A maker of mid-priced mobility scooters needs an electric transaxle: one unit that drives both rear wheels, lets them turn at different speeds in a bend, and brakes the parked scooter. The riders are elderly or disabled. They use it on pavements and ramps, in rain and road splash. If the battery dies, a helper must be able to free the brake with one hand and push the scooter home.

The scooter maker also sells spare units by parcel to dealers. A dealer should be able to change the motor or the brake on a bench with hand tools, without opening greased gears. Cost matters, but less than a brake that always holds.

The unit is bolted between two frame plates. Each plate takes four M6 screws on a 64 mm circle, 30 degrees above and below the level, round a 42 mm pilot, 5 mm long. The wheels have 17 mm bores 42 mm long, 5 mm keys and M10 nuts. The controller has a reversible two-wire motor output and a two-wire brake output. It refuses to drive while the brake circuit is open.

| Target | Limit |
|---|---|
| Volume | 20,000 a year |
| Supply | 24 V; motor 14 A, 38 A peak; brake up to 1 A |
| Rated power | 250 W |
| Speed at rated power, 229 mm wheels | at least 6 km/h |
| Climb, 170 kg in all | 8 degrees, short ramps |
| Load on each wheel seat, at its middle | 750 N |
| Axle torque to withstand | 42 N m |
| Parking without current, 170 kg | 8 degrees, 1.5 times over |
| Hand release | at most 60 N; stays released |
| Frame faces; wheel shoulders | 240 mm; 264 mm apart |
| Room | 155 mm above the axle, 105 mm fore and aft; only pilots and shafts pass the frame faces |
| Ground clearance | at least 60 mm |
| Mass | at most 7 kg |

**Design reasoning**

**What the ramp and the wheels ask**

The wheel radius is 0.1145 m. On 8 degrees, 170 kg asks 170 × 9.81 × sin 8° × 0.1145 = 26.6 N m at the axle, and about 30 N m with rolling drag. On the level, speeding up at 0.5 m/s² takes about 13 N m with the same drag.

At 6 km/h the wheels turn at 139 rpm. A small 24 V motor gives 250 W at about 3,300 rpm, so the reduction may be 23.7:1 at most. I take 21:1.

**Where the motor, gears and brake go**

| Choice | Taken | Alternative and why it loses |
|---|---|---|
| Motor | parallel to the axle, 80.7 mm above it | Across the axle: motor and brake are about 140 mm long, against 105 mm of room |
| Reduction | two gear pairs, 5 × 4.21 = 21.07 | One pair: 11 teeth need a wheel of 232, which at module 1 is larger than the scooter's wheel. Single-start worm: at a diameter quotient of 10 its lead angle is 5.7°, which friction of 0.1 locks, so nobody could push the scooter |
| Brake | on the motor shaft | On the axle: 40 N m through the same disc needs 40 / (2 × 0.35 × 0.0223) = 2.6 kN of springs; here 151 N do |
| Motor type | brushed, permanent magnets | Brushless: the controller has only two motor wires |

The motor overhangs from a tall gear case at one end, above a slim tube that reaches the other frame plate. The brake lid ends 8.7 mm short of that plate's face.

**Torque from motor to wheels**

At 3,300 rpm, 250 W is 0.72 N m. Times 21.07 and a gear efficiency of 0.93, that is 14 N m at 157 rpm. At 38 A and 0.056 N m/A the axle gets 41.7 N m, enough for the ramp.

The first pair is helical, for quiet running at motor speed: module 1, 11 and 55 teeth. The second is spur, module 1.25, 14 and 59 teeth. At 42 N m its teeth carry 42 / 0.0369 = 1,140 N. Over 14 mm of face that is 1,140 / (14 × 1.25) = 65 MPa, or about 200 MPa at the root with a form factor of 3. Case-hardened 16MnCr5 carries about 430 there. The flanks see 190 × 2.5 × √(1,140 × 1.24 / (14 × 17.5)) = 1,140 MPa, against about 1,500.

The final gear is bolted to the differential carrier and serves as its lid and left journal, which saves a piece. Two spider gears on an 8 mm cross pin drive the side gears.

**Carrying a wheel that overhangs**

On the short side the wheel load acts 39 mm outside the 6003 wheel bearing. The inner support is a bronze bush 34.5 mm inboard. The bearing carries 750 × (39 + 34.5) / 34.5 = 1.6 kN and the bush 0.85 kN, which is 6 MPa on 14 × 10 mm.

The short shaft is bent hardest where its 14 mm journal meets the wheel bearing's seat, 27 mm from the bush: 850 × 27 = 23 N m gives 86 MPa, before the notch effect. The long shaft sees 75 MPa beside its wheel bearing, from 30 N m on a 16 mm diameter. Each shaft's 10 mm neck takes half the torque, 21 N m, at 107 MPa. Both shafts are 42CrMo4, induction hardened. It yields in shear at about 400 MPa and bears about 500 in reversed bending, against 86 × 2.5 = 215 at a sharp notch.

**A brake that fails safe and lets go by hand**

Four springs of 38 N clamp a friction disc between a fixed plate and an armature plate. With two faces, a mean radius of 22.3 mm and a friction of 0.35, it holds 151 × 2 × 0.35 × 0.0223 = 2.36 N m. The ramp asks 26.6 / 21.07 = 1.26 N m. A 14 W coil pulls the armature plate back 0.2 mm.

The springs press through a small separate plate, and the hand lever lifts only that one. If it lifted the armature plate, it could jam it against the magnet's poles. The lever turns 15 degrees and climbs two balls out of conical seats into detents. A switch in the coil's circuit opens at 2.8 degrees, before the springs begin to lift at 3.8, so the controller already refuses to drive.

At the ridge the springs push with about 210 N. On a 31° flank with some friction, 210 × 0.015 × 0.78 = 2.5 N m, or 45 N at 55 mm.

**Pieces at 20,000 a year**

| Pieces | Material | Process and what it asks |
|---|---|---|
| Gear case, cover, motor shields | A380 | die cast; draft, even walls, seats machined afterwards |
| Axle tube | A356 | gravity die cast; a core from each end |
| Gear shafts, lay wheel, final gear | 16MnCr5 | turned or forged, hobbed, case hardened; seats ground |
| Bevel gears | 16MnCr5 | metal injection moulded; bores or hubs ground |
| Carrier | ductile iron | sand cast, turned, milled |
| Half shafts | 42CrMo4 | turned, hobbed, hardened, ground |
| Motor can; motor shaft | S235; C45 | turned from tube; from bar |
| Brake plates | DC01 | stamped; the armature plate ground to set the gap |
| Magnet housing | C10C | forged, machined |
| Brake hub | 11SMnPb30 | turned from hexagon bar |
| Friction disc | phenolic (bakelite) | hot moulded, faced |
| Coupling, bobbin, brake sleeve, lid | PA6-GF30 | injection moulded |

Bearings, seals, circlips, magnets, laminations, commutator, brushes, switch, label and screws are bought.

**Wires and water**

Two keyed sockets sit on the side that the lever swings away from: one for the motor, one for the brake. Leads of 2.5 mm² run from the motor socket to a brush board. Four brushes of 7 × 9 mm carry 7 A each, 11 A/cm². Lip seals, an O-ring and a gasket keep the grease in, and a breather vents the top. The lever needs an open slot in the brake cover, so a notch low on the cover drains it.

**Assembly and bench service**

The lay shaft's right bearing overlaps the final gear by 5 mm, so the gear shafts can't go in one after another. They are meshed in a fixture and slid into the case as a set. Grease, gasket and cover follow, then the tube and the half shafts, each with its bearing.

The motor is built as a unit. Notches and pins allow the can only one angle, which keeps the magnets in step with the brushes. The brake is gauged through two windows, then screwed on.

A nylon coupling with crossed slots joins the motor to the gears. Three M5 screws free the motor, while six others keep the cover shut and a lip seal holds back the grease.

**Check against the brief**

| Target | Verdict |
|---|---|
| Supply | met: 14 A, 38 A peak; brake 0.6 A |
| 250 W | to be tested: 24 × 14 − 250 = 86 W of heat in a closed motor; the winding's temperature must be worked out first, and the can may need fins |
| Speed | met: 157 rpm, 6.8 km/h |
| Climb | met for torque: 41.7 against 30 N m; heating to be tested |
| 750 N a wheel | met for steady load: shaft 215 of 500 MPa, 6003 bearing 1.6 of 3.25 kN; kerb shocks to be tested |
| 42 N m | to be tested; the final gear pair and the half shafts' necks carry it by calculation, the bevel teeth are still to be calculated |
| Parking | met with grip at both wheels and a friction of 0.35: 1.9 times; friction to be tested when wet and worn |
| Hand release | to be tested: about 45 N; detents hold it |
| Frame and wheel faces | met: 240 and 264 mm; but the 42 mm wheel seats must end just short of the 42 mm hubs, or the nuts clamp the shafts instead of the wheels |
| Room | met, the controller's plugs apart: 139 mm above the axle, 94 mm fore and aft, inside the frame faces; the motor's plug has 12.5 mm if the room is centred on the axle |
| Ground clearance | met: 67 mm |
| Mass | to be weighed: about 6 kg |
| Rain and splash | to be tested: the lever's slot is open |
| Parcel transport | to be tested: the lever stands 20 mm out of its cover |
| Bench service | met: three M5 screws free the motor, five M3 the lid and brake |
| Volume | the processes suit 20,000 a year |
| Cost | not costed |

These weak spots stay open:
- The disc may wear only 0.6 mm before the release pin takes spring force. The magnet's pull sets an earlier limit: the disc is due for a change at a gap of about 0.35 mm. How soon that comes must be worked out.
- Friction can hold the lever near its ridge. The drive is then already locked out, but the brake is off: a yellow label of 44 × 22 mm on top of the brake sleeve, beside the lever, tells the helper to push it home to its stop. The lever also needs a return spring, too weak to lift it out of the detents.
- The brake acts through the differential, so it needs grip at both wheels. With one of them on ice or gravel, a scooter parked on a ramp can roll away; the scooter's manual must warn of that. To hold always, the unit needs a differential lock, which isn't in the model yet.
- The wheels stand 1.5 mm off the frame's middle. The scooter maker must agree to that, or both shoulders move by as much.

design.py (build123d, millimetres) builds the pieces and their assembly, and ends with product, the parts list, where each made piece names the folder of its shop programs. Its other words: bodies: what moves as one, the first standing still; joins: how the copies of a body hold; joints: a tree, each at 0 in the pose drawn; holds_by: the pair that keeps a setting, or hand, or load; stops: copies that meet at the end of a range; couples: gears, screws, belts and cables; followers: pushed along until they touch; springs: their two ends; cables: drawn only; order: each copy with the way it comes from, and how far; show: about six seconds of the product at work; stands: false if it is held, hung or bolted down; mounted: what a wall, door or bench holds; part_of: the larger machine; in_place: wound, tied or threaded where it sits; yearly: how many are made in a year; spec: the ratings, loads, sizes and flows of such a product; turn: leaves its place by turning; drives: what moves each axis. Part 1 of 3:

FILE: design.py
"""Electric transaxle for a mobility scooter: 24 V, 250 W, 21:1, with differential and parking brake.

Every piece is built along its own Z. In the product that is the axle's direction, X. A station (X_...) is a
place along the axle, measured from the joint face of the gear case; a rise is a height above the axle.
"""
import functools
from math import acos, asin, atan, atan2, copysign, cos, degrees, hypot, pi, radians, sin, sqrt, tan

from build123d import *


# ---- Gearing
MODULE_1, TEETH_INPUT, TEETH_WHEEL, SHIFT_1, HELIX = 1, 11, 55, 0.4, 20
MODULE_2, TEETH_PINION, TEETH_FINAL, SHIFT_2 = 1.25, 14, 59, 0.3
BACKLASH = 0.06
BEVEL_MODULE, TEETH_SPIDER, TEETH_SIDE, BEVEL_PRESSURE, BEVEL_FACE, BEVEL_BACKLASH = 2, 10, 14, 25, 6, 0.14
SPLINE_MODULE, SPLINE_TEETH, SPLINE_PRESSURE, SPLINE_LENGTH = 0.7, 17, 25, 9.5
RATIO_1, RATIO_2 = TEETH_WHEEL / TEETH_INPUT, TEETH_FINAL / TEETH_PINION
PRESS = 0.02  # interference of pressed hubs and pins, and of keys in P9 keyways
SEAT = 0.01  # interference of bearing rings on their k5 seats
END_PLAY = 0.25  # of each gear shaft, behind its bearing in the cover

# ---- Axes
AXLE_HEIGHT = 47
RISE_LAY = MODULE_2 * (TEETH_PINION + TEETH_FINAL) / 2
RISE_MOTOR = RISE_LAY + MODULE_1 * (TEETH_INPUT + TEETH_WHEEL) / 2 / cos(radians(HELIX))
AXLE, LAY, MOTOR = (0, 0), (0, RISE_LAY), (0, RISE_MOTOR)

# ---- Ball bearings (bore, outside, width) and the station of each one's left face
BEARINGS = {"629": (9, 26, 8), "6000": (10, 26, 8), "6001": (12, 28, 8), "6003": (17, 35, 10), "6004": (20, 42, 12), "6200": (10, 30, 9)}
X_INPUT_LEFT, X_INPUT_RIGHT = -36, 5
X_LAY_LEFT, X_LAY_RIGHT = -37, 7
X_CARRIER_LEFT, X_CARRIER_RIGHT = -37.5, 44
X_MOTOR_FRONT, X_MOTOR_REAR = 35, 123.5

# ---- Gear case and cover
DRAFT, EDGE, BLEND, WALL, GASKET = 1.5, 1.2, 1, 3.5, 0.5
FINAL_R, LAY_R, NECK_R = 47, 34.3, 19.8  # outside, at the joint
FINAL_ROOM, LAY_ROOM, NECK_ROOM, BARREL_ROOM, DRUM_ROOM = 42.5, 31.3, 16, 30.3, 33.5
BARREL_R, DRUM_R, BULGE_R, BOSS_R, LONG_BOSS_R = 34.8, 38.3, 21.3, 5.4, 6
X_BACK, X_BARREL, X_LAY_BOSS, X_FLANGE, X_MOTOR = 14, 64, 21, 23.5, 38
X_STEP, X_LAY_BOSS_END, X_LAY_FACE, X_FRONT = -21, -23, -33, -41
LAY_BOSS_R, CARRIER_HUB_R = 16.5, 24.5
CASE_SCREWS = [(37, 52), (40.6, 24.6), (33.8, -33.8)]  # and mirrored
LUG_ROOTS = [((26, 52), 6), ((30, 24), 8.3), ((27, -27), 6)]
MOTOR_SCREW_R, MOTOR_SCREW_ANGLES = 33, (0, 90, 180)
X_TOP_SCREW = 24.5
DOWELS, DOWEL_D, DOWEL_LENGTH = [(-31, 30), (31, 30)], 4, 10
LUG_WEB = [(17, 73), (22, 70.5), (22.4, 75.5), (17, 77)]  # fills the notch under each long lug
CASE_POCKET, COVER_POCKET, POCKET_R = (4.5, 62.5), (5.5, 64.3), 1.8  # between the bearing seats, and mirrored
LUG_POCKET = ((24.6, 3), (22, 3.2))  # centre and radius of its two ends
RIB_AT, RIB_WIDTH, RIB_R, RIB_EDGE = 9, 3.2, 38.5, 0.7
GUSSET = [(40, -3), (46.4, -8), (46.4, -24), (37.5, -33.4), (32, -30)]
MOTOR_PILOT_D, MOTOR_PILOT_LENGTH = 36, 5
INPUT_SEAL, X_INPUT_SEAL = (12, 28, 7), 16  # DIN 3760 A
X_BREATHER, BREATHER_SEAT, BREATHER_BOSS_D = -18.5, 25, 14.5

# ---- Frame faces: 4 x M6 on a 64 circle round a 42 pilot, 240 apart
X_MOUNT_LEFT, X_MOUNT_RIGHT = -53, 187
MOUNT_R, MOUNT_ANGLES, MOUNT_BOSS_R, PILOT_D, PILOT_LENGTH = 32, (30, 150, 210, 330), 5, 42, 5
WHEEL_SEAL, SEAL_SUNK, WHEEL_BEARING_SUNK = (22, 35, 5), 0.3, 7.5  # DIN 3760 A; from the pilot's end
BORE_CLIP_GROOVE, SHAFT_CLIP_GROOVE = (37, 1.6), (16.2, 1.1)  # DIN 472 35 and DIN 471 17

# ---- Axle tube
TUBE_D, TUBE_FLANGE_D, TUBE_FLANGE, TUBE_COLLAR_D = 33, 67.6, 5, 40
X_TUBE_STEP, X_EARS, EAR_HUB_R = 164, 170, 24.7
TUBE_SCREW_R, TUBE_SCREW_ANGLES = 29.2, (45, 135, 225, 315)
EAR_ROOT_R, EAR_LEAN = 4.2, 7  # each ear's root leans aside, so that a 6 mm driver passes it on the way to a tube screw
SPIGOT_D, SPIGOT_LENGTH, ORING, ORING_GROOVE, X_ORING = 38, 7, (35, 2), 3, 60.5

# ---- Half shafts: 17 h7 wheel seat, DIN 6885 key 5 x 5 x 25, M10
X_STEP_LEFT, X_STEP_RIGHT = -63.5, 200.5
WHEEL_SEAT_D, WHEEL_SEAT_LENGTH, COLLAR_D, THREAD_D, THREAD_PITCH, THREAD_LENGTH = 17, 42, 22, 10, 1.5, 16
SEAT_RELIEF = (16.6, 1.6)  # the grinding wheel's run-out at the wheel's shoulder
KEY_WIDTH, KEY_LENGTH, KEY_DEPTH, KEY_FROM_STEP = 5, 25, 3, 4
JOURNAL_D, JOURNAL_PLAY, SHAFT_NECK_D, SHAFT_NECK_END = 14, 0.04, 10, 17
BUSH, X_BUSH, BUSH_RELIEF_D = (JOURNAL_D, 16, 10), -16, 14.5  # ISO 3547; the short shaft's inner bearing, 34.5 from its wheel bearing

# ---- Gear shafts and differential
X_INPUT_TEETH, X_WHEEL, X_WHEEL_HUB, X_PINION, X_FINAL = (-28, -12), (-24, -14), (-27, -13), (-13, 3), (-12, 2)
X_COUPLING, COUPLING_D, COUPLING_LENGTH, COUPLING_SLOT, COUPLING_GAP = 24, 21, 10, (13, 5.1), 0.3
TANG, TANG_LENGTH, TANG_CHAMFER = 5, 5, 0.5
X_INPUT_END, X_MOTOR_START = X_COUPLING - COUPLING_GAP + TANG_LENGTH, X_COUPLING + COUPLING_LENGTH + COUPLING_GAP - TANG_LENGTH
WHEEL_BORE, WHEEL_KEY_LENGTH = 14, 10
X_DIFF, SIDE_BACK, SIDE_HUB_END, SIDE_HUB_D, SPIDER_BACK, SHAFT_GAP = 19, 13, 17, 18.8, 16, 7.5
SIDE_WASHER, SPIDER_WASHER = (19, 26, 1), (8, 14, 0.5)  # DIN 988
CARRIER_D, CARRIER_BORE, CARRIER_WINDOW_D, X_CARRIER_END = 55, 37, 16, 58
CARRIER_CORNER = 9  # leaves 15 wide flats for the spider washers
CROSS_PIN_D, CROSS_PIN_LENGTH, LOCK_PIN_R, LOCK_PIN_LENGTH = 8, 53, 22, 20
GEAR_BOLT_R, GEAR_BOLT_ANGLES, X_GEAR_BOLT, X_JOURNAL_END = 23.5, (45, 135, 225, 315), -6, -36.5

# ---- Motor
MOTOR_D, X_CAN, X_RING, X_RING_END = 80, 42.5, 116.5, 132.5
CAN_BORE, CAN_FRONT_BORE, CAN_SPIGOT, CAN_PLAY, SHIELD_ROOM = 74, 73, 3, 0.07, 34.5  # the step between the bores stops the magnets
CLOCK_AT, CLOCK_PIN, CLOCK_PROUD, CLOCK_NOTCH = (38.1, 315), (2, 6), 2, (2.2, 2.5)  # a spring pin in each shield and a notch in each end of the can
X_REAR_WALL, X_TIE_SEAT, TIE_R, TIE_ANGLES = 130.5, 128.5, 32.5, (45, 225)
X_CORE, CORE_LENGTH, CORE_D, CORE_BORE, SLOTS, END_TURN = 55, 38, 59, 13, 17, 9
MAGNET_LENGTH, MAGNET_BORE, MAGNET_ARC, POLES = 44, 60, 72, 4
X_MAGNET = X_CORE + (CORE_LENGTH - MAGNET_LENGTH) / 2
HOOK_R, HOOK_LENGTH, WIRE, COIL_TURNS = 14.5, 3, 1.12, 10  # IEC 60317 wire; each coil spans 4 slots and 8 bars
X_COMMUTATOR, COMMUTATOR_LENGTH, COMMUTATOR_D, COMMUTATOR_BORE = 106, 15.5, 26, 12  # the brushes slide off over the rear bearing
X_BOARD, BOARD, BOARD_D, BOARD_BORE, POST_R, POST_ANGLES = 120.4, 1.6, 68, 28, 28.5, (135, 315)
BRUSH, BRUSH_ANGLES, BRUSH_SPRING = (15, 7, 9), (0, 90, 180, 270), (5.5, 0.35, 5, 24)  # 11 A/cm2; spring: outside, wire, fitted, free
BRUSH_SPIGOT = (4.5, 1.5)  # centres the spring
HOLD_BACK_R, HOLD_BACK_D, HOLD_BACK = 23, 1.8, 0.8  # holes for the pins that hold the brushes so far back while the motor is closed
HOLDER_SHEET, HOLDER_FROM, HOLDER_PLAY, HOLDER_TABS, TAB_WIDTH, TAB_LENGTH = 0.5, 14.5, 0.3, (19, 27), 1.5, 2.6
HOLDER_SLOT, PIGTAIL_PAD = (27, 2.2), (26, 9.5)  # the slot's outer end and width: it is open toward the commutator
PIGTAIL_BOW = [(114.5, (23.5, 7.5)), (117, (24.5, 11.5))]  # station and place: slack for the pigtail to follow its brush as it wears
LEAD_D, LEAD_R, LEAD_ANGLES = 2.5, 20.5, (120, -150)  # where the red and the black lead enter the board
X_SOCKET, SOCKET_FLAT, SOCKET_BODY, SOCKET_SCREW = 126.2, 38, (12.6, 7.2, 9), 9.2  # sunk into the far side
WAVE_WASHER = (21, 25.6, 0.8)

# ---- Brake
X_BRAKE, PLATE, DISC, ARMATURE, AIR_GAP, X_BRAKE_BACK = 134, 3, 5.2, 3.8, 0.2, 166
X_DISC = X_BRAKE + PLATE
X_ARMATURE = X_DISC + DISC
X_POLE = X_ARMATURE + ARMATURE + AIR_GAP
BRAKE_D, SKIRT_BORE, BRAKE_PILOT_D, HUB_FLATS, X_HUB_END, HUB_KEY, HUB_BORE = 66, 62, 32, 17, 140.5, (3, 6), 9.99
DISC_D, DISC_RUBS_FROM, DISC_RELIEF = 51, 19, 0.5
BRAKE_HOLE_R, BRAKE_SCREW_ANGLES, GUIDE_ANGLES = 28, (60, 180, 300), (30, 150, 270)
FEELER_WINDOW, FEELER_ANGLES = 8, (225, 345)  # in the skirt, for gauging the air gap
COIL_R, COIL_DEPTH, COIL_LEAD_HOLE, LEAD_HOLE_D, LEAD_SLEEVE = (16.5, 24.5), 14, (21, 320), 4, (3.2, 4.2, 6)
BOBBIN_WALL, BOBBIN_CORNER, GATE_FLAT = 1.2, 0.6, 0.5  # the flat on the flanges' rims keeps the gate's vestige 0.8 off the housing
BRAKE_SPRING, SPRING_R, SPRING_ANGLES = (6, 0.9, 14, 20), 10, (45, 135, 225, 315)  # outside, wire, fitted, free: 38 N each
# The springs press the armature plate through a spring plate. The lever lifts only that plate, so it never draws the armature plate against the poles.
X_SPRING_PLATE, SPRING_PLATE, SPRING_ARM, SPRING_HUB_D = X_ARMATURE + ARMATURE, 1.5, 7.4, 16
RECESS_ARM, RECESS_HUB_D, RECESS_DEPTH = 8, 17, 2.5
X_BRAKE_SPRING = X_SPRING_PLATE + SPRING_PLATE
LEVER_SPRING, X_LEVER_SPRING = (9.4, 1, 10, 18), 151  # 34 N keep the lever in its seats
PIN_D, PIN_COLLAR_D, PIN_HEAD, PIN_SOCKET, PIN_PLAY = 7, 10, (14, 3), (4, 2.5), 0.2
HEAD_PLAY = 0.6  # the disc may wear by so much before the spring plate reaches the pull pin's head
X_PIN_HEAD = X_SPRING_PLATE - HEAD_PLAY
# Seat and detent are drilled cones that meet in a ridge, 11 degrees into the swing and well past the switch: short of it the lever falls home.
# It rises 1.3 to the ridge and rests 1.07 high in the detents, which holds the spring plate 0.47 off the armature plate.
BALL_D, BALL_R, BALL_SEAT_D, DETENT_D = 5, 15, 5.8, 2.2
STOP_R, STOP_D, STOP_LENGTH = 29, 4, 10
BRAKE_SOCKET, BRAKE_SOCKET_AT, BRAKE_SOCKET_SCREW = (10, 6.4, 4.8), (25, 4), (26.5, 11.3)  # on the far side
# The lever's heel holds the switch pressed while the brake is on. The switch opens 2.8 degrees into the swing; the springs begin to lift at 3.8.
SWITCH, SWITCH_HOLES, SWITCH_AT, SWITCH_TURN = (19.8, 9.5, 6.4), (4.75, -6.6), (6, -14), -15  # the middle of its top, before it is turned about the motor's axis
PLUNGER_AT, PLUNGER_FREE, PLUNGER_PRESSED = 2.5, 1.8, 0.8
TERMINALS, TERMINAL_LENGTH = {"common": 8.3, "normally open": -0.5, "normally closed": -7.8}, 3

# ---- Release lever and brake cover
X_LEVER, LEVER, LEVER_WIDTH, LEVER_LENGTH, LEVER_SWING = 166.5, 4, 12, 58, 15
LEVER_EDGE = 0.4
LEVER_HEEL, LEVER_WING = SWITCH_AT[1] + PLUNGER_FREE - PLUNGER_PRESSED, 20
X_LID, LID, SLEEVE_R, SLEEVE_END_R, SLEEVE_WALL = 172.5, 1.8, 37.2, 35, 1.6
X_COLLAR, COLLAR_R, COLLAR_WIDTH = 159, 37.6, 37
LID_SCREW_R, LID_SCREW_ANGLES = 30, (165, 345)
PAD, PAD_AT = (29, 16, 4), -19
DRAIN, DRAIN_ANGLE = (3, 4.5), 290  # low on the far side: water runs out before it reaches the brake
RELEASE_LABEL = (44, 22, 0.2)  # round the sleeve, along it, and thick

DRILL_POINT = 1 / tan(radians(59))  # height of a drill's point over its radius
UP = (Align.CENTER, Align.CENTER, Align.MIN)
DOWN = (Align.CENTER, Align.CENTER, Align.MAX)


# ======================================================================== sketches
def polar(r, angle, centre=(0, 0)):
    return centre[0] + r * cos(radians(angle)), centre[1] + r * sin(radians(angle))


def ring_of(r, angles, centre=(0, 0)):
    return [polar(r, a, centre) for a in angles]


def turned(point, angle):
    return polar(hypot(*point), angle + degrees(atan2(point[1], point[0])))


def both_sides(points):
    return [(side * u, v) for u, v in points for side in (-1, 1)]


def at(points, z):
    return [(u, v, z) for u, v in points]


def outline(points, plane=Plane.XY):
    """A polygon through (a, b) or (a, b, corner radius)."""
    with BuildSketch(plane) as sketch:
        Polygon(*[p[:2] for p in points], align=None)
        for p in points:
            if len(p) == 3:
                fillet(sketch.vertices().sort_by_distance((p[0], p[1], 0))[0], p[2])
    return sketch.sketch


def section(points, origin=0, centre=(0, 0)):
    """The half section of a round body, from (radius, station) or (radius, station, corner radius)."""
    return outline([(p[0], p[1] - origin, *p[2:]) for p in points], Plane((*centre, 0), x_dir=(1, 0, 0), z_dir=(0, -1, 0)))


def axis_at(centre):
    return Axis((*centre, 0), (0, 0, 1))


def stepped(steps, end, chamfer=0.5):
    """The contour of a shaft from (diameter, station where it starts[, chamfer]); outer corners are chamfered."""
    points = []
    for k, (d, start, *own) in enumerate(steps):
        stop = steps[k + 1][1] if k + 1 < len(steps) else end
        before, after = steps[k - 1][0] if k else 0, steps[k + 1][0] if k + 1 < len(steps) else 0
        c = own[0] if own else chamfer
        first, last = (c if d - other > 2 * c + 0.01 else 0 for other in (before, after))
        points += [(d / 2 - first, start), (d / 2, start + first)] if first else [(d / 2, start)]
        points += [(d / 2, stop - last), (d / 2 - last, stop)] if last else [(d / 2, stop)]
    return points


def shaft_section(contour, origin=0, centre=(0, 0)):
    return section([(0, contour[0][1]), *contour, (0, contour[-1][1])], origin, centre)


def lug(tip, tip_r, root, root_r):
    """A lug's outline: two circles and their tangents."""
    way = degrees(atan2(tip[1] - root[1], tip[0] - root[0]))
    spread = degrees(acos((root_r - tip_r) / hypot(tip[0] - root[0], tip[1] - root[1])))
    with BuildSketch() as sketch:
        with BuildLine():
            nose = ThreePointArc(*(polar(tip_r, way + a, tip) for a in (-spread, 0, spread)))
            heel = ThreePointArc(*(polar(root_r, way + a, root) for a in (spread, 180, -spread)))
            Line(nose @ 1, heel @ 0)
            Line(heel @ 1, nose @ 0)
        make_face()
    return sketch.sketch


def circles(*rounds, blend=0, extra=()):
    """Circles (centre, radius) and other outlines run together, their inside corners blended."""
    with BuildSketch() as sketch:
        for centre, r in rounds:
            with Locations(centre):
                Circle(r)
        for shape in extra:
            add(shape)
        if blend:
            fillet(kinks(sketch.face()), blend)
    return sketch.sketch


def kinks(face):
    """The corners of an outline at which its edges don't run on smoothly."""
    found = []
    for vertex in face.vertices():
        ways = [e.tangent_at(0 if (e @ 0 - Vector(vertex)).length < 1e-4 else 1) for e in face.edges() if min((e @ t - Vector(vertex)).length for t in (0, 1)) < 1e-4]
        if len(ways) == 2 and abs(ways[0].dot(ways[1])) < 0.999:
            found.append(vertex)
    return found


def tier(sketch, start, end, slope=DRAFT, edge=0):
    """A cast block or pocket from one station to another, with its draft and a rounded rim at the end."""
    foot = Plane((0, 0, start), z_dir=(0, 0, 1 if end > start else -1))
    with BuildPart() as block:
        extrude(Pos(0, 0, start) * sketch, abs(end - start), dir=foot.z_dir)
        draft([f for f in block.faces() if abs(f.normal_at().Z) < 0.5], foot, slope)
        if edge:
            fillet(level(block.part, end), edge)
    return block.part


def inside_corners(part, edges):
    """Those of the edges along which two faces of the part meet in a sharp hollow corner."""
    solid, sides = part.solid(), {}
    for face in part.faces():
        for edge in face.edges():
            sides.setdefault(edge, []).append(face)
    ways = {e: [f.normal_at(e @ 0.5) for f in sides[e]] for e in edges if len(sides[e]) == 2}
    return [e for e, (a, b) in ways.items() if a.dot(b) < 0.98 and solid.is_inside(e @ 0.5 + (a - b) * 0.05)]


def level(part, z):
    return part.edges().filter_by_position(Axis.Z, z - 1e-3, z + 1e-3)


def drilled(d, start, end, point=True):
    """A drilled hole along Z at the origin: full size from start to end, and the drill's point beyond."""
    tip = end + (1 if end > start else -1) * d / 2 * DRILL_POINT * point
    with BuildPart() as hole:
        revolve(section([(0, start), (d / 2, start), (d / 2, end), (0, tip)]), Axis.Z)
    return hole.part


def tapped(d, pitch, start, end):
    """A blind tapped hole: the thread from start to end, drilled three pitches deeper."""
    way, core = 1 if end > start else -1, (d - pitch) / 2
    floor = end + way * 3 * pitch
    with BuildPart() as hole:
        revolve(section([(0, start), (d / 2, start), (d / 2, end), (core, end), (core, floor), (0, floor + way * core * DRILL_POINT)]), Axis.Z)
    return hole.part


def involute(module, teeth, shift=0.0, pressure=20, helix=0, backlash=BACKLASH):
    """Pitch radius, base radius, and a tooth's half angle as a function of the radius."""
    pitch_r = module * teeth / 2 / cos(radians(helix))
    alpha = atan(tan(radians(pressure)) / cos(radians(helix)))
    base_r, inv = pitch_r * cos(alpha), lambda a: tan(a) - a
    at_base = (pi / 2 + 2 * shift * tan(radians(pressure))) / teeth - backlash / 2 / pitch_r + inv(alpha)
    return pitch_r, base_r, lambda r: degrees(at_base - inv(acos(min(base_r / r, 1))))


def tip_r(module, teeth, shift=0.0, helix=0):
    return module * (teeth / 2 / cos(radians(helix)) + 1 + shift)


def gear(module, teeth, shift=0.0, pressure=20, helix=0, backlash=BACKLASH, addendum=1, dedendum=1.25):
    """The outline of an involute gear or spline, with a tooth on +X."""
    pitch_r, base_r, half = involute(module, teeth, shift, pressure, helix, backlash)
    tip, root = pitch_r + module * (addendum + shift), pitch_r - module * (dedendum - shift)
    low = base_r if base_r > root + 0.2 else root
    flank, step = [low, low + 0.42 * (tip - low), tip], 360 / teeth
    edges = []
    for a in (k * step for k in range(teeth)):
        rising, falling = [polar(r, a - half(r)) for r in flank], [polar(r, a + half(r)) for r in flank[::-1]]
        foot, next_foot = polar(root, a + half(root)), polar(root, a + step - half(root))
        edges += [Edge.make_three_point_arc(*rising), Edge.make_three_point_arc(rising[2], polar(tip, a), falling[0]), Edge.make_three_point_arc(*falling)]
        edges += [Edge.make_three_point_arc(foot, polar(root, a + step / 2), next_foot)]
        if low > root:
            edges += [Edge.make_line(falling[2], foot), Edge.make_line(next_foot, polar(low, a + step - half(low)))]
    return Face(Wire(edges))


def helical_teeth(teeth, shift, hand, width):
    """First-stage teeth from z = 0 to width; hand +1 is right-handed."""
    return Solid.extrude_linear_with_rotation(gear(MODULE_1, teeth, shift, helix=HELIX), (0, 0, 0), (0, 0, width), hand * twist(teeth, width))


def twist(teeth, length):
    return degrees(length * sin(radians(HELIX)) / (MODULE_1 * teeth / 2))


# ======================================================================== gear case, cover, gasket
def depth(station):
    """A station as a depth in the cover, from its joint face."""
    return -GASKET - station


def screw_lugs(*which):
    return [lug((s * CASE_SCREWS[k][0], CASE_SCREWS[k][1]), BOSS_R, (s * LUG_ROOTS[k][0][0], LUG_ROOTS[k][0][1]), LUG_ROOTS[k][1]) for k in which for s in (-1, 1)]


def long_lugs():
    return [lug((s * MOTOR_SCREW_R, RISE_MOTOR), LONG_BOSS_R, (s * 12, RISE_MOTOR), 7.5) for s in (-1, 1)]


def gear_room(*rounds):
    """The room for the gears at the joint, with a land for each dowel."""
    with BuildSketch() as room:
        add(circles(*rounds))
        for u, v in DOWELS:
            add(lug((u, v), DOWEL_D, (1.25 * u, v), 7), mode=Mode.SUBTRACT)
        fillet(kinks(room.face()), 1.5)
    return room.sketch


def lug_webs():
    return [outline([(s * u, v) for u, v in LUG_WEB[::s]]) for s in (-1, 1)]


def lug_pockets():
    (tip, tip_r), (root, root_r) = LUG_POCKET
    return [lug((s * tip, RISE_MOTOR), tip_r, (s * root, RISE_MOTOR), root_r) for s in (-1, 1)]


def side_ribs(z):
    """The arched ribs between the upper screw bosses and the gussets on the lower ones."""
    half = RIB_WIDTH / 2
    with BuildPart() as ribs:
        arch = section([(LAY_R - 1.5, z - half - 0.4), (RIB_R, z - half, RIB_EDGE), (RIB_R, z + half, RIB_EDGE), (LAY_R - 1.5, z + half + 0.4)], centre=LAY)
        revolve(arch.rotate(axis_at(LAY), 10), axis_at(LAY), 49)
        with BuildPart() as gusset:
            extrude(outline(GUSSET, Plane.XY.offset(z)), 3, both=True)
            extrude(outline([(30, z - half - 0.5), (47, z - half + 0.1), (47, z + half - 0.1), (30, z + half + 0.5)], Plane.XZ), 40, both=True, mode=Mode.INTERSECT)
            fillet(gusset.edges(), RIB_EDGE)
        mirror(about=Plane.YZ)
    return ribs.part


def rib_feet(housing):
    """Where the arched ribs, just added, meet the wall and the lugs."""
    return inside_corners(housing.part, housing.edges(Select.NEW).filter_by_position(Axis.Y, RISE_LAY, RISE_MOTOR))


def motor_flange_pockets():
    """The coring of the motor flange between its hub and screw bosses, and the deeper part of it over the lay wheel."""
    with BuildSketch() as sectors:
        with Locations(MOTOR):
            Circle(MOTOR_D / 2 - WALL)
            Circle(MOTOR_PILOT_D / 2 + WALL - 1, mode=Mode.SUBTRACT)
        for a in MOTOR_SCREW_ANGLES:
            add(lug(polar(MOTOR_D / 2, a, MOTOR), 6.8, polar(15, a, MOTOR), 1), mode=Mode.SUBTRACT)
    shallow = [face.fillet_2d(2.5, kinks(face)) for face in sectors.faces()]
    with BuildSketch() as deep:
        with Locations(MOTOR):
            Circle(MOTOR_D / 2 - WALL - 1)
            Circle(MOTOR_PILOT_D / 2 + WALL - 0.2, mode=Mode.SUBTRACT)
        with Locations(LAY):
            Circle(LAY_R - WALL - 1, mode=Mode.INTERSECT)
        fillet(kinks(deep.face()), 3)
    return shallow, deep.sketch


@functools.cache
def case_casting():
    """The gear case as it leaves the die, without bores and machining stock."""
    slope, floor = tan(radians(DRAFT)), X_BACK - WALL
    flange_r, shallow, deep = MOTOR_D / 2, *motor_flange_pockets()
    rim = X_FLANGE + 20 * slope
    with BuildPart() as flange:
        revolve(shaft_section([(15, X_FLANGE - 5 * slope), (flange_r + 0.15, rim, BLEND), (flange_r - 0.1, X_MOTOR)], centre=MOTOR), axis_at(MOTOR))
        add(tier(circles((MOTOR, NECK_R), extra=long_lugs(), blend=BLEND + 1), 0, X_FLANGE + 2, slope=-1))
        fillet(inside_corners(flange.part, flange.edges(Select.NEW)), BLEND)
        with BuildPart():
            revolve(shaft_section([(flange_r + 0.35, floor + 1), (flange_r + 0.15, rim), (flange_r - 0.1, X_MOTOR)], centre=MOTOR), axis_at(MOTOR))
            add(tier(circles((LAY, LAY_R)), 0, X_MOTOR), mode=Mode.INTERSECT)
    with BuildPart() as case:
        add(tier(circles((AXLE, FINAL_R), (LAY, LAY_R), extra=screw_lugs(0, 1, 2), blend=BLEND), 0, X_BACK, edge=0.6))
        add(flange.part)
        revolve(section([(0, floor), (BARREL_R + 3, floor), (BARREL_R + 3, X_BACK), (BARREL_R, X_BACK, 1.5), (TUBE_FLANGE_D / 2, X_BARREL), (0, X_BARREL)]), Axis.Z)
        for web in lug_webs():
            add(tier(web, 0, X_BACK - 1))
        add(side_ribs(RIB_AT))
        fillet(rib_feet(case), RIB_EDGE)
        for sector in shallow:
            add(tier(sector, X_MOTOR, X_FLANGE + WALL + 0.5, slope=3, edge=BLEND), mode=Mode.SUBTRACT)
        add(tier(deep, X_FLANGE + WALL + 1, X_BACK, slope=3), mode=Mode.SUBTRACT)
        add(tier(circles((LAY, LAY_BOSS_R)), floor + 1, X_LAY_BOSS, slope=3, edge=EDGE))
        with BuildPart(mode=Mode.SUBTRACT):
            add(tier(gear_room((AXLE, FINAL_ROOM), (LAY, LAY_ROOM)), 0, floor, slope=3, edge=BLEND))
            add(tier(circles((MOTOR, NECK_ROOM)), 0, X_INPUT_RIGHT, slope=3))
            add(tier(circles((LAY, LAY_BOSS_R - 0.4)), X_LAY_RIGHT, floor + 1, slope=-3), mode=Mode.SUBTRACT)
            add(tier(circles((MOTOR, NECK_ROOM + 1.5)), X_INPUT_RIGHT, floor + 1, slope=-3), mode=Mode.SUBTRACT)
            add(tier(circles((AXLE, BARREL_ROOM)), X_LAY_RIGHT - 1, X_BARREL - 4.5, edge=BLEND))
            for pocket in lug_pockets():
                add(tier(pocket, 0, X_FLANGE - 2, slope=2, edge=BLEND))
            for centre in both_sides([CASE_POCKET]):
                add(tier(circles((centre, POCKET_R)), X_INPUT_RIGHT - 1, X_BACK + 1.5, slope=2))
            spokes = [lug(polar(TUBE_SCREW_R + 3, a), 5, polar(20, a), 4) for a in TUBE_SCREW_ANGLES]
            add(tier(circles((AXLE, CARRIER_HUB_R), extra=spokes, blend=1.5), X_CARRIER_RIGHT, X_BARREL, slope=-2), mode=Mode.SUBTRACT)
    return case.part


def bearing_seat(name, mouth, floor):
    """A seat's contour from its mouth to its shoulder, with a lead-in."""
    r, way = BEARINGS[name][1] / 2, 1 if floor > mouth else -1
    return [(r + 0.5, mouth), (r, mouth + way * 0.5), (r, floor)]


def case_bores():
    """Each bore of the case: its centre and its contour."""
    motor_floor, seal_r = X_FLANGE + WALL + 0.5, INPUT_SEAL[1] / 2
    return {
        "axle": (AXLE, [*bearing_seat("6004", X_CARRIER_RIGHT, X_CARRIER_RIGHT + 12), (SPIGOT_D / 2, X_CARRIER_RIGHT + 12), (SPIGOT_D / 2, X_BARREL - 0.8), (SPIGOT_D / 2 + 0.8, X_BARREL)]),
        "lay": (LAY, [*bearing_seat("6000", X_LAY_RIGHT, X_LAY_RIGHT + 8), (10.5, X_LAY_RIGHT + 8), (10.5, X_LAY_RIGHT + 9.5)]),
        "motor": (MOTOR, [*bearing_seat("6001", X_INPUT_RIGHT, X_INPUT_RIGHT + 8), (12.5, X_INPUT_RIGHT + 8), (12.5, X_INPUT_SEAL), (seal_r, X_INPUT_SEAL), (seal_r, motor_floor - 0.5), (seal_r + 0.5, motor_floor),
                          (MOTOR_PILOT_D / 2, motor_floor), (MOTOR_PILOT_D / 2, X_MOTOR - 0.5), (MOTOR_PILOT_D / 2 + 0.5, X_MOTOR)]),
    }


def make_case():
    with BuildPart() as case:
        add(case_casting())
        for centre, contour in case_bores().values():
            revolve(shaft_section(contour, centre=centre), axis_at(centre), mode=Mode.SUBTRACT)
        with Locations(*both_sides(CASE_SCREWS)):
            add(drilled(5.5, -1, X_BACK + 1, False), mode=Mode.SUBTRACT)
        with Locations(*ring_of(MOTOR_SCREW_R, MOTOR_SCREW_ANGLES, MOTOR)):
            add(drilled(5.5, -1, X_MOTOR + 1, False), mode=Mode.SUBTRACT)
        with Locations(polar(MOTOR_SCREW_R, 90, MOTOR)):
            add(drilled(10, X_FLANGE - 1, X_TOP_SCREW, False), mode=Mode.SUBTRACT)
        with Locations(*ring_of(TUBE_SCREW_R, TUBE_SCREW_ANGLES)):
            add(tapped(5, 0.8, X_BARREL, X_BARREL - 11), mode=Mode.SUBTRACT)
        with Locations(*DOWELS):
            add(drilled(DOWEL_D - PRESS, 0, 6.5), mode=Mode.SUBTRACT)
    return case.part


@functools.cache
def cover_casting():
    """The cover as it leaves the die, without bores and machining stock. Z is the depth from the joint."""
    front, step, lay_face, mount = depth(X_FRONT), depth(X_STEP), depth(X_LAY_FACE), depth(X_MOUNT_LEFT)
    with BuildPart() as cover:
        add(tier(circles((AXLE, FINAL_R), extra=screw_lugs(1, 2), blend=BLEND), 0, step, edge=EDGE))
        add(tier(circles((LAY, LAY_R)), 0, lay_face, edge=EDGE))
        add(tier(circles((AXLE, DRUM_R), (LAY, BULGE_R), (MOTOR, NECK_R), blend=BLEND), 0, front, slope=1.2, edge=EDGE))
        fillet(inside_corners(cover.part, cover.edges()), BLEND)
        add([tier(shape, 0, depth(X_LAY_BOSS_END), edge=EDGE) for shape in screw_lugs(0)] + [tier(shape, 0, step, edge=0.8) for shape in long_lugs()])
        fillet(inside_corners(cover.part, cover.edges(Select.NEW)), BLEND)
        with Locations(*both_sides([(LAY_R - 2, CASE_SCREWS[0][1])])):
            add(tier(outline([(-2.4, -5, 1), (2.4, -5, 1), (2.4, 4.6, 1), (-2.4, 4.6, 1)]), step, depth(X_LAY_BOSS_END) + 2.5, edge=0.8))
        for web in lug_webs():
            add(tier(web, 0, step - 1))
        add(side_ribs(depth(-RIB_AT)))
        fillet(rib_feet(cover), RIB_EDGE)
        webs = [lug(polar(MOUNT_R, a), MOUNT_BOSS_R + 0.1, polar(18, a), MOUNT_BOSS_R - 1) for a in MOUNT_ANGLES]
        add(tier(circles((AXLE, PILOT_D / 2 + 1.5), extra=webs, blend=2.5), front - 2, mount))
        fillet([e for e in inside_corners(cover.part, level(cover.part, front)) if e.length > 10], BLEND)
        revolve(shaft_section([(PILOT_D / 2, mount - 1), (PILOT_D / 2, mount + PILOT_LENGTH - 1), (PILOT_D / 2 - 1, mount + PILOT_LENGTH)]), Axis.Z)
        with Locations(Plane((0, RISE_MOTOR + BREATHER_SEAT, depth(X_BREATHER)), z_dir=(0, 1, 0))):
            Cone(BREATHER_BOSS_D / 2 + 0.4, BREATHER_BOSS_D / 2, 9, align=DOWN)
        fillet(inside_corners(cover.part, cover.edges(Select.NEW)), BLEND)
        with BuildPart(mode=Mode.SUBTRACT):
            add(tier(gear_room((AXLE, FINAL_ROOM)), 0, step - WALL, slope=2, edge=BLEND))
            add(tier(circles((LAY, LAY_ROOM)), 0, lay_face - WALL, edge=BLEND))
            add(tier(circles((MOTOR, NECK_ROOM)), 0, depth(X_INPUT_LEFT + 8)))
            add(tier(circles((AXLE, DRUM_ROOM)), step - WALL - 1, front - WALL, slope=2, edge=BLEND))
            for pocket in lug_pockets():
                add(tier(pocket, 0, step - WALL, slope=2, edge=BLEND))
            pads = [lug(polar(MOUNT_R + 3, a), 5, polar(20, a), 4) for a in MOUNT_ANGLES]
            add(tier(circles((AXLE, CARRIER_HUB_R)), depth(X_CARRIER_LEFT + 12), front, slope=-3), mode=Mode.SUBTRACT)
            add(tier(circles((LAY, BULGE_R - 3)), depth(X_LAY_LEFT + 9), front, slope=-3), mode=Mode.SUBTRACT)
            for pad in pads:
                add(tier(pad, front - WALL - 3, front, slope=-5), mode=Mode.SUBTRACT)
            for centre in both_sides([COVER_POCKET]):
                add(tier(circles((centre, POCKET_R)), lay_face - 2 * WALL, front - 5, slope=2))
    return cover.part


def wheel_bore(end):
    """The contour of a wheel bearing's bore, from its shoulder out to the pilot's end: bearing, DIN 472 groove, seal."""
    r, clip, groove_r = BEARINGS["6003"][1] / 2, end - WHEEL_BEARING_SUNK, BORE_CLIP_GROOVE[0] / 2
    return [(r, clip - 10), (r, clip), (groove_r, clip), (groove_r, clip + BORE_CLIP_GROOVE[1]), (r, clip + BORE_CLIP_GROOVE[1]), (r, end - 0.5), (r + 0.5, end)]


def cover_bores():
    """Each bore of the cover: its centre and its contour."""
    wheel = wheel_bore(depth(X_MOUNT_LEFT) + PILOT_LENGTH)
    carrier, lay, pinion = (depth(station) + END_PLAY for station in (X_CARRIER_LEFT, X_LAY_LEFT, X_INPUT_LEFT))
    return {
        "axle": (AXLE, [*bearing_seat("6004", depth(X_CARRIER_LEFT + 12), carrier), (15.5, carrier), (15.5, wheel[0][1]), *wheel]),
        "lay": (LAY, [*bearing_seat("6200", depth(X_LAY_LEFT + 9), lay), (12, lay), (12, lay + 0.8)]),
        "motor": (MOTOR, [*bearing_seat("629", depth(X_INPUT_LEFT + 8), pinion), (10.5, pinion), (10.5, pinion + 1.2)]),
    }


def make_cover():
    mount = depth(X_MOUNT_LEFT)
    with BuildPart() as cover:
        add(cover_casting())
        for centre, contour in cover_bores().values():
            revolve(shaft_section(contour, centre=centre), axis_at(centre), mode=Mode.SUBTRACT)
        with Locations(*both_sides(CASE_SCREWS)):
            add(tapped(5, 0.8, 0, 11), mode=Mode.SUBTRACT)
        with Locations(*ring_of(MOTOR_SCREW_R, (0, 180), MOTOR)):
            add(drilled(5.5, -1, depth(X_STEP) + 1, False), mode=Mode.SUBTRACT)
        with Locations(*DOWELS):
            add(drilled(DOWEL_D + 0.02, 0, 6.5), mode=Mode.SUBTRACT)
        with Locations(*ring_of(MOUNT_R, MOUNT_ANGLES)):
            add(tapped(6, 1, mount, mount - 10), mode=Mode.SUBTRACT)
        with Locations(Plane((0, RISE_MOTOR + BREATHER_SEAT, depth(X_BREATHER)), z_dir=(0, 1, 0))):
            Cylinder(5, 13, align=DOWN, mode=Mode.SUBTRACT)  # M10 x 1
    return cover.part


def gasket_outline():
    with BuildSketch() as gasket:
        add(circles((AXLE, FINAL_R), (LAY, LAY_R), (MOTOR, NECK_R), extra=screw_lugs(0, 1, 2) + long_lugs(), blend=BLEND))
        add(gear_room((AXLE, FINAL_ROOM), (LAY, LAY_ROOM), (MOTOR, NECK_ROOM)), mode=Mode.SUBTRACT)
        with Locations(*both_sides(CASE_SCREWS), *ring_of(MOTOR_SCREW_R, (0, 180), MOTOR)):
            Circle(2.75, mode=Mode.SUBTRACT)
        with Locations(*DOWELS):
            Circle(DOWEL_D / 2 + 0.05, mode=Mode.SUBTRACT)
    return gasket.sketch


def make_gasket():
    with BuildPart() as gasket:
        extrude(gasket_outline(), GASKET)
    return gasket.part


# ======================================================================== axle tube
def ear_outline():
    roots = [polar(20, a - copysign(EAR_LEAN, tan(radians(a)))) for a in MOUNT_ANGLES]
    return circles((AXLE, EAR_HUB_R), extra=[lug(tip, MOUNT_BOSS_R + 0.2, root, EAR_ROOT_R) for tip, root in zip(ring_of(MOUNT_R, MOUNT_ANGLES), roots)], blend=4.5)


def tube_contour():
    """The outside, from the spigot to the ears."""
    spigot_r, groove_r, flange_end = SPIGOT_D / 2 - 0.015, ORING[0] / 2, X_BARREL + TUBE_FLANGE
    start, groove = X_BARREL - SPIGOT_LENGTH, (X_ORING - ORING_GROOVE / 2, X_ORING + ORING_GROOVE / 2)
    return [(spigot_r - 0.5, start), (spigot_r, start + 0.5), (spigot_r, groove[0]), (groove_r, groove[0]), (groove_r, groove[1]), (spigot_r, groove[1]), (spigot_r, X_BARREL),
            (TUBE_FLANGE_D / 2, X_BARREL), (TUBE_FLANGE_D / 2, flange_end), (TUBE_COLLAR_D / 2, flange_end), (TUBE_COLLAR_D / 2, flange_end + 3, 0.8), (TUBE_D / 2, flange_end + 3.3, 2),
            (TUBE_D / 2, X_TUBE_STEP - 0.3, 2), (TUBE_COLLAR_D / 2 + 0.3, X_TUBE_STEP, 1), (TUBE_COLLAR_D / 2 + 0.5, X_EARS + 0.2)]


def tube_bore():
    """The cored bore, from the spigot to the wheel bearing's shoulder."""
    shoulder = X_MOUNT_RIGHT + PILOT_LENGTH - WHEEL_BEARING_SUNK - 10
    return [(13.6, X_BARREL - SPIGOT_LENGTH), (11.8, X_TUBE_STEP + 3), (14.8, X_TUBE_STEP + 4), (15.2, shoulder)]


def ear_face(half):
    """The lugged flange's inner face, so far to each side of the die's parting: it has draft both ways."""
    ridge = X_EARS - X_BARREL - 0.3
    return [(-half, ridge + half / 50), (0, ridge), (half, ridge + half / 50)]


def ears(end):
    with BuildPart() as flange:
        add(tier(ear_outline(), X_EARS - 0.5 - X_BARREL, end - X_BARREL, slope=1))
        extrude(outline([*ear_face(45), (45, 0), (-45, 0)], Plane.YZ), 45, both=True, mode=Mode.SUBTRACT)
    return flange.part


def make_tube():
    end = X_MOUNT_RIGHT + PILOT_LENGTH
    with BuildPart() as tube:
        revolve(shaft_section(tube_contour(), X_BARREL), Axis.Z)
        add(ears(X_MOUNT_RIGHT))
        revolve(shaft_section([(PILOT_D / 2, X_MOUNT_RIGHT), (PILOT_D / 2, end - 1), (PILOT_D / 2 - 1, end)], X_BARREL), Axis.Z)
        revolve(shaft_section(tube_bore() + wheel_bore(end), X_BARREL), Axis.Z, mode=Mode.SUBTRACT)
        with Locations(*ring_of(TUBE_SCREW_R, TUBE_SCREW_ANGLES)):
            add(drilled(5.5, -1, TUBE_FLANGE + 1, False), mode=Mode.SUBTRACT)
        with Locations(*ring_of(MOUNT_R, MOUNT_ANGLES)):
            add(drilled(6, X_EARS - 2 - X_BARREL, end - X_BARREL, False), mode=Mode.SUBTRACT)  # M6
    return tube.part


# ======================================================================== half shafts
def half_shaft_sizes(long):
    """From the splined end: the wheel bearing's inner face, and the wheel seat's shoulder."""
    if long:
        start = X_DIFF + SHAFT_GAP
        return X_MOUNT_RIGHT + PILOT_LENGTH - WHEEL_BEARING_SUNK - 10 - start, X_STEP_RIGHT - start
    start = X_DIFF - SHAFT_GAP
    return start - (X_MOUNT_LEFT - PILOT_LENGTH + WHEEL_BEARING_SUNK + 10), start - X_STEP_LEFT


def half_shaft_steps(long):
    bearing, shoulder = half_shaft_sizes(long)
    seat_end = shoulder + WHEEL_SEAT_LENGTH
    steps = [(2 * tip_r(SPLINE_MODULE, SPLINE_TEETH), 0), (SHAFT_NECK_D, SPLINE_LENGTH), (JOURNAL_D - JOURNAL_PLAY, SHAFT_NECK_END)]
    steps += [(16, X_CARRIER_END + 2 - X_DIFF - SHAFT_GAP)] * long
    steps += [(17 + SEAT, bearing - 2.5, 0.3), (COLLAR_D, bearing + 10), (WHEEL_SEAT_D, shoulder), (THREAD_D - 2, seat_end), (THREAD_D, seat_end + 2.5, 0.9)]
    return steps, seat_end + THREAD_LENGTH


def key_slot(d, middle, width, length, sunk):
    """A DIN 6885 keyway's outline on the +X side of a shaft, at its floor."""
    with BuildSketch(Plane((d / 2 - sunk, 0, middle), x_dir=(0, 0, 1), z_dir=(1, 0, 0))) as slot:
        SlotOverall(length, width)
    return slot.sketch


def half_shaft(long):
    bearing, shoulder = half_shaft_sizes(long)
    with BuildPart() as shaft:
        revolve(shaft_section(stepped(*half_shaft_steps(long))), Axis.Z)
        for (d, width), start in ((SHAFT_CLIP_GROOVE, bearing - SHAFT_CLIP_GROOVE[1]), (SEAT_RELIEF, shoulder)):
            revolve(section([(d / 2, start), (10, start), (10, start + width), (d / 2, start + width)]), Axis.Z, mode=Mode.SUBTRACT)
        with BuildSketch():
            Circle(8)
            add(gear(SPLINE_MODULE, SPLINE_TEETH, pressure=SPLINE_PRESSURE, addendum=1.05), mode=Mode.SUBTRACT)
        extrude(amount=SPLINE_LENGTH, mode=Mode.SUBTRACT)
        extrude(key_slot(WHEEL_SEAT_D, shoulder + KEY_FROM_STEP + KEY_LENGTH / 2, KEY_WIDTH - PRESS, KEY_LENGTH, KEY_DEPTH), 5, mode=Mode.SUBTRACT)
    return shaft.part


def make_short_shaft():
    return half_shaft(False)


def make_long_shaft():
    return half_shaft(True)


# ======================================================================== reduction gears
def input_steps():
    teeth_d = 2 * tip_r(MODULE_1, TEETH_INPUT, SHIFT_1, HELIX)
    return [(9 + SEAT, X_INPUT_LEFT), (teeth_d, X_INPUT_TEETH[0], 0), (9.8, X_INPUT_TEETH[1]), (15, X_INPUT_RIGHT - 3), (12 + SEAT, X_INPUT_RIGHT, 0.8)], X_INPUT_END


def tang_flats(tip, way):
    """What is milled away on both sides of a tang that lies along X and points along way * Z, with its lead-in."""
    half, root, c = TANG / 2, tip - way * TANG_LENGTH, TANG_CHAMFER
    with BuildPart() as flats:
        extrude(outline([(half, root), (10, root), (10, tip), (half - c, tip), (half, tip - way * c)], Plane.YZ), 10, both=True)
        mirror(about=Plane.XZ)
    return flats.part


def make_input_shaft():
    """Z = 0 is the left end of the teeth."""
    (steps, end), (start, stop) = input_steps(), X_INPUT_TEETH
    with BuildPart() as shaft:
        revolve(shaft_section(stepped([s if s[1] != start else (steps[0][0], start) for s in steps], end), start), Axis.Z)
        add(helical_teeth(TEETH_INPUT, SHIFT_1, 1, stop - start))
        add(tang_flats(end - start, 1), rotation=(0, 0, 90), mode=Mode.SUBTRACT)
    return shaft.part


def coupling_slot(mouth, turn):
    """A slot from one face of the coupling to its middle, with a lead-in."""
    (long, wide), middle = COUPLING_SLOT, COUPLING_LENGTH / 2
    way = copysign(1, middle - mouth)
    with BuildPart() as slot:
        for z, more in ((mouth, 0.65), (mouth + way * 0.6, 0.05), (middle, 0)):
            with BuildSketch(Plane.XY.offset(z)):
                RectangleRounded(long + 2 * more, wide + 2 * more, 0.8 + more, rotation=turn)
        loft(ruled=True)
    return slot.part


def make_coupling():
    """The glass-filled nylon member of an Oldham coupling: the two shafts' tangs slide in its crossed, greased slots."""
    with BuildPart() as coupling:
        add(tier(circles((AXLE, COUPLING_D / 2)), 0, COUPLING_LENGTH, slope=1, edge=0.6))
        add(coupling_slot(0, 90), mode=Mode.SUBTRACT)
        add(coupling_slot(COUPLING_LENGTH, 0), mode=Mode.SUBTRACT)
    return coupling.part


def lay_steps():
    teeth_d = 2 * tip_r(MODULE_2, TEETH_PINION, SHIFT_2)
    return [(10 + SEAT, X_LAY_LEFT), (WHEEL_BORE + PRESS, X_LAY_LEFT + 9), (teeth_d, X_PINION[0], 0), (14, X_PINION[1]), (10 + SEAT, X_LAY_RIGHT)], X_LAY_RIGHT + 8


def make_lay_shaft():
    """Z = 0 is the left end of the teeth."""
    (steps, end), (start, stop) = lay_steps(), X_PINION
    with BuildPart() as shaft:
        revolve(shaft_section(stepped([s for s in steps if s[1] != start][:2] + [(14, start, 0), steps[-1]], end), start), Axis.Z)
        extrude(gear(MODULE_2, TEETH_PINION, SHIFT_2), stop - start, dir=(0, 0, 1))
        extrude(key_slot(WHEEL_BORE, sum(X_WHEEL_HUB) / 2 - 1 - start, KEY_WIDTH, WHEEL_KEY_LENGTH, KEY_DEPTH), 5, mode=Mode.SUBTRACT)
    return shaft.part


def wheel_web():
    """The forged faces of the lay wheel from hub to rim: left side, right side."""
    (left, right), (hub_left, hub_right) = X_WHEEL, X_WHEEL_HUB
    return ([(12, hub_left), (12.7, left + 2.5, 2), (23.6, left + 2.5, 1.5), (24.2, left)],
            [(12.2, hub_right), (12.7, right - 2.5, 2), (23.6, right - 2.5, 1.5), (24.2, right)])


def make_lay_wheel():
    """Z = 0 is the left end of the teeth."""
    (left, right), (hub_left, hub_right), (near, far), r = X_WHEEL, X_WHEEL_HUB, wheel_web(), WHEEL_BORE / 2
    with BuildPart() as wheel:
        add(helical_teeth(TEETH_WHEEL, -SHIFT_1, -1, right - left))
        Cylinder(25, right - left, align=UP, mode=Mode.SUBTRACT)
        revolve(section([(r, hub_left + 0.5), (r + 0.5, hub_left), *near, (26, left), (26, right), *far[::-1], (r + 0.5, hub_right), (r, hub_right - 0.5)], left), Axis.Z)
        Box(r + 2.3, KEY_WIDTH, 40, align=(Align.MIN, Align.CENTER, Align.CENTER), mode=Mode.SUBTRACT)  # DIN 6885
    return wheel.part


def final_web():
    """The forged face of the final gear, from the bearing's shoulder to the rim."""
    return [(12.8, X_CARRIER_LEFT + 12), (14.5, X_GEAR_BOLT - 0.5, 3), (30.5, X_GEAR_BOLT - 0.5, 2), (31.3, X_FINAL[0])]


def final_bore():
    thrust, pocket = X_DIFF - SIDE_BACK - SIDE_WASHER[2], X_DIFF - SIDE_HUB_END - 0.5
    free_r, seat_r = BUSH_RELIEF_D / 2, (BUSH[1] - PRESS) / 2
    return [(free_r + 0.5, X_JOURNAL_END), (free_r, X_JOURNAL_END + 0.5), (free_r, X_BUSH), (seat_r, X_BUSH), (seat_r, pocket - 0.5), (seat_r + 0.5, pocket), (9.5, pocket), (9.5, thrust - 0.4), (9.9, thrust)]

def make_final_gear():
    """The ring gear is also the carrier's lid and left journal. Z = 0 is the left end of the teeth."""
    (left, right), bore, pilot_r = X_FINAL, final_bore(), CARRIER_BORE / 2 - 0.015
    thrust, journal_r = bore[-1][1], 10 + SEAT / 2
    with BuildPart() as wheel:
        extrude(gear(MODULE_2, TEETH_FINAL, -SHIFT_2), right - left, dir=(0, 0, 1))
        Cylinder(32, right - left, align=UP, mode=Mode.SUBTRACT)
        revolve(section([*bore[::-1], (journal_r - 0.5, X_JOURNAL_END), (journal_r, X_JOURNAL_END + 0.5), (journal_r, X_CARRIER_LEFT + 12), *final_web(),
                         (33, left), (33, right), (pilot_r, right), (pilot_r, thrust - 0.5), (pilot_r - 0.5, thrust)], left), Axis.Z)
        with Locations(*at(ring_of(GEAR_BOLT_R, GEAR_BOLT_ANGLES), -left)):
            add(drilled(5.5, left, right + 1, False), mode=Mode.SUBTRACT)
            add(drilled(10, left, X_GEAR_BOLT, False), mode=Mode.SUBTRACT)
    return wheel.part


# ======================================================================== differential
def carrier_contour():
    r, journal_r = CARRIER_D / 2, 10 + SEAT / 2
    return [(r - 0.5, X_FINAL[1]), (r, X_FINAL[1] + 0.5), (r, 30), (r - 9, 39), (13, 39), (13, X_CARRIER_RIGHT), (journal_r, X_CARRIER_RIGHT), (journal_r, X_CARRIER_END - 0.5), (journal_r - 0.5, X_CARRIER_END)]


def carrier_bore():
    floor, pocket = X_DIFF + SIDE_BACK + SIDE_WASHER[2], X_DIFF + SIDE_HUB_END + 0.5
    return [(9.5, floor), (9.5, pocket), (JOURNAL_D / 2, pocket), (JOURNAL_D / 2, X_CARRIER_END - 0.5), (JOURNAL_D / 2 + 0.5, X_CARRIER_END)]


def make_carrier():
    """Z = 0 is the face that the final gear is bolted to; the cross pin lies along X."""
    face, flats, r = X_FINAL[1], SPIDER_BACK + SPIDER_WASHER[2], CARRIER_BORE / 2
    with BuildPart() as carrier:
        revolve(shaft_section(carrier_contour(), face), Axis.Z)
        revolve(shaft_section([(r + 0.5, face), (r, face + 0.5), (r, face + 4)], face), Axis.Z, mode=Mode.SUBTRACT)
        with BuildSketch():
            RectangleRounded(2 * flats, 2 * flats, CARRIER_CORNER)
        extrude(amount=carrier_bore()[0][1] - face, mode=Mode.SUBTRACT)
        revolve(shaft_section(carrier_bore(), face), Axis.Z, mode=Mode.SUBTRACT)
        with Locations((0, 0, X_DIFF - face)):
            Cylinder(CROSS_PIN_D / 2, CARRIER_D + 2, rotation=(0, 90, 0), mode=Mode.SUBTRACT)
            Cylinder(CARRIER_WINDOW_D / 2, CARRIER_D + 2, rotation=(90, 0, 0), mode=Mode.SUBTRACT)
        with Locations(*ring_of(GEAR_BOLT_R, GEAR_BOLT_ANGLES)):
            add(tapped(5, 0.8, 0, 10), mode=Mode.SUBTRACT)
        with Locations((LOCK_PIN_R, 0)):
            add(drilled(3.1, 0, LOCK_PIN_LENGTH + 2), mode=Mode.SUBTRACT)
    return carrier.part


def bevel_cone(teeth, mate):
    """Pitch angle, cone distance, and (radius, height) of a point so far above the pitch line on the back cone."""
    delta, reach = atan2(teeth, mate), BEVEL_MODULE * hypot(teeth, mate) / 2
    return delta, reach, lambda up: (reach * sin(delta) + up * cos(delta), reach * cos(delta) - up * sin(delta))


def bevel_gear(teeth, mate, back):
    """A straight bevel gear with its apex at the origin, its back face at z = back, and a tooth on +X."""
    delta, reach, heel = bevel_cone(teeth, mate)
    addendum, dedendum, toe = 0.9 * BEVEL_MODULE, 1.15 * BEVEL_MODULE, 1 - BEVEL_FACE / reach
    virtual = teeth / cos(delta)
    pitch_r, base_r, half = involute(BEVEL_MODULE, virtual, pressure=BEVEL_PRESSURE, backlash=BEVEL_BACKLASH)

    def flank(up, side, size):
        """A point of a gap's flank, on the plane that touches the back cone."""
        along, across = polar(pitch_r + up, 180 / virtual - half(pitch_r + up))
        r, z = heel(along - pitch_r)
        return Vector(r, side * across, z) * size

    def gap(size):
        low = max(base_r - pitch_r, 0.3 - dedendum)
        sides = [[flank(up, side, size) for up in (-dedendum, low, 0.2, addendum + 0.5)] for side in (-1, 1)]
        edges = [e for p in sides for e in (Edge.make_line(*p[:2]), Edge.make_three_point_arc(*p[1:]))]
        return Wire(edges + [Edge.make_line(sides[0][k], sides[1][k]) for k in (0, 3)])

    tip, root = heel(addendum), heel(-dedendum - 0.3)
    with BuildPart() as wheel:
        revolve(shaft_section([(root[0] * toe, root[1] * toe), (tip[0] * toe, tip[1] * toe), tip, heel((reach * cos(delta) - back) / sin(delta))]), Axis.Z)
        with PolarLocations(0, teeth, 180 / teeth):
            add(Solid.make_loft([gap(toe - 0.1), gap(1.08)], True), mode=Mode.SUBTRACT)
    return wheel.part


def make_spider_gear():
    with BuildPart() as wheel:
        add(bevel_gear(TEETH_SPIDER, TEETH_SIDE, SPIDER_BACK))
        Cylinder(CROSS_PIN_D / 2 + 0.025, 2 * SPIDER_BACK, align=UP, mode=Mode.SUBTRACT)
    return wheel.part


def spline_bore():
    return gear(SPLINE_MODULE, SPLINE_TEETH, pressure=SPLINE_PRESSURE, backlash=-0.12, addendum=1.2, dedendum=0.8)


def make_side_gear():  # metal injection moulded, as the spider gear
    with BuildPart() as wheel:
        add(bevel_gear(TEETH_SIDE, TEETH_SPIDER, SIDE_BACK))
        revolve(shaft_section([(SIDE_HUB_D / 2, SIDE_BACK), (SIDE_HUB_D / 2, SIDE_HUB_END - 0.5), (SIDE_HUB_D / 2 - 0.5, SIDE_HUB_END)]), Axis.Z)
        extrude(spline_bore(), SIDE_HUB_END, dir=(0, 0, 1), mode=Mode.SUBTRACT)
    return wheel.part


def make_cross_pin():
    with BuildPart() as pin:
        revolve(shaft_section(stepped([(CROSS_PIN_D - 0.01, -CROSS_PIN_LENGTH / 2)], CROSS_PIN_LENGTH / 2)), Axis.Z)
        with Locations((0, 0, LOCK_PIN_R)):
            Cylinder(1.6, 10, rotation=(0, 90, 0), mode=Mode.SUBTRACT)
    return pin.part


# ======================================================================== motor
def can_section():
    rear, front, outer = CAN_BORE / 2, CAN_FRONT_BORE / 2, MOTOR_D / 2
    return [(front + 0.5, X_CAN), (outer, X_CAN), (outer, X_RING), (rear + 0.5, X_RING), (rear, X_RING - 0.5), (rear, X_MAGNET), (front, X_MAGNET), (front, X_CAN + 0.5)]


def make_can():
    (r, angle), (wide, deep) = CLOCK_AT, CLOCK_NOTCH
    with BuildPart() as can:
        revolve(section(can_section(), X_CAN), Axis.Z)
        for z in (0, X_RING - X_CAN - deep):
            with BuildSketch(Plane.XY.offset(z)):
                with Locations(polar(r - 2, angle)):
                    SlotCenterToCenter(4, wide, rotation=angle)
            extrude(amount=deep, mode=Mode.SUBTRACT)
    return can.part


def front_shield_outside():
    pilot_r, spigot_r, r, start = MOTOR_PILOT_D / 2 - 0.015, (CAN_FRONT_BORE - CAN_PLAY) / 2, MOTOR_D / 2, X_MOTOR - MOTOR_PILOT_LENGTH
    return [(pilot_r - 0.5, start), (pilot_r, start + 0.5), (pilot_r, X_MOTOR), (r - 0.5, X_MOTOR), (r, X_MOTOR + 0.5), (r, X_CAN), (spigot_r, X_CAN), (spigot_r, X_CAN + CAN_SPIGOT - 0.5), (spigot_r - 0.5, X_CAN + CAN_SPIGOT)]


def front_shield_inside():
    """The cast face toward the armature, from the spigot in to the bearing's hub."""
    floor, hub_end = X_MOTOR + WALL, X_MOTOR_FRONT + 9
    return [(SHIELD_ROOM - 0.5, X_CAN + CAN_SPIGOT), (SHIELD_ROOM - 0.8, floor, BLEND), (17.7, floor, BLEND), (17.5, hub_end)]


def front_shield_bore():
    return [*bearing_seat("6001", X_MOTOR_FRONT + 9, X_MOTOR_FRONT), (11.5, X_MOTOR_FRONT), (11.5, X_MOTOR - MOTOR_PILOT_LENGTH)]


def front_shield_bosses(stock=0.0):
    """Five bosses inside the rim, for the motor screws and the tie bolts."""
    with BuildPart() as bosses:
        with Locations(*at(ring_of(TIE_R - 1, MOTOR_SCREW_ANGLES + TIE_ANGLES), WALL - 1)):
            Cone(4.9, 4.6, X_CAN + CAN_SPIGOT + stock - X_MOTOR - WALL + 1, align=UP)
    return bosses.part
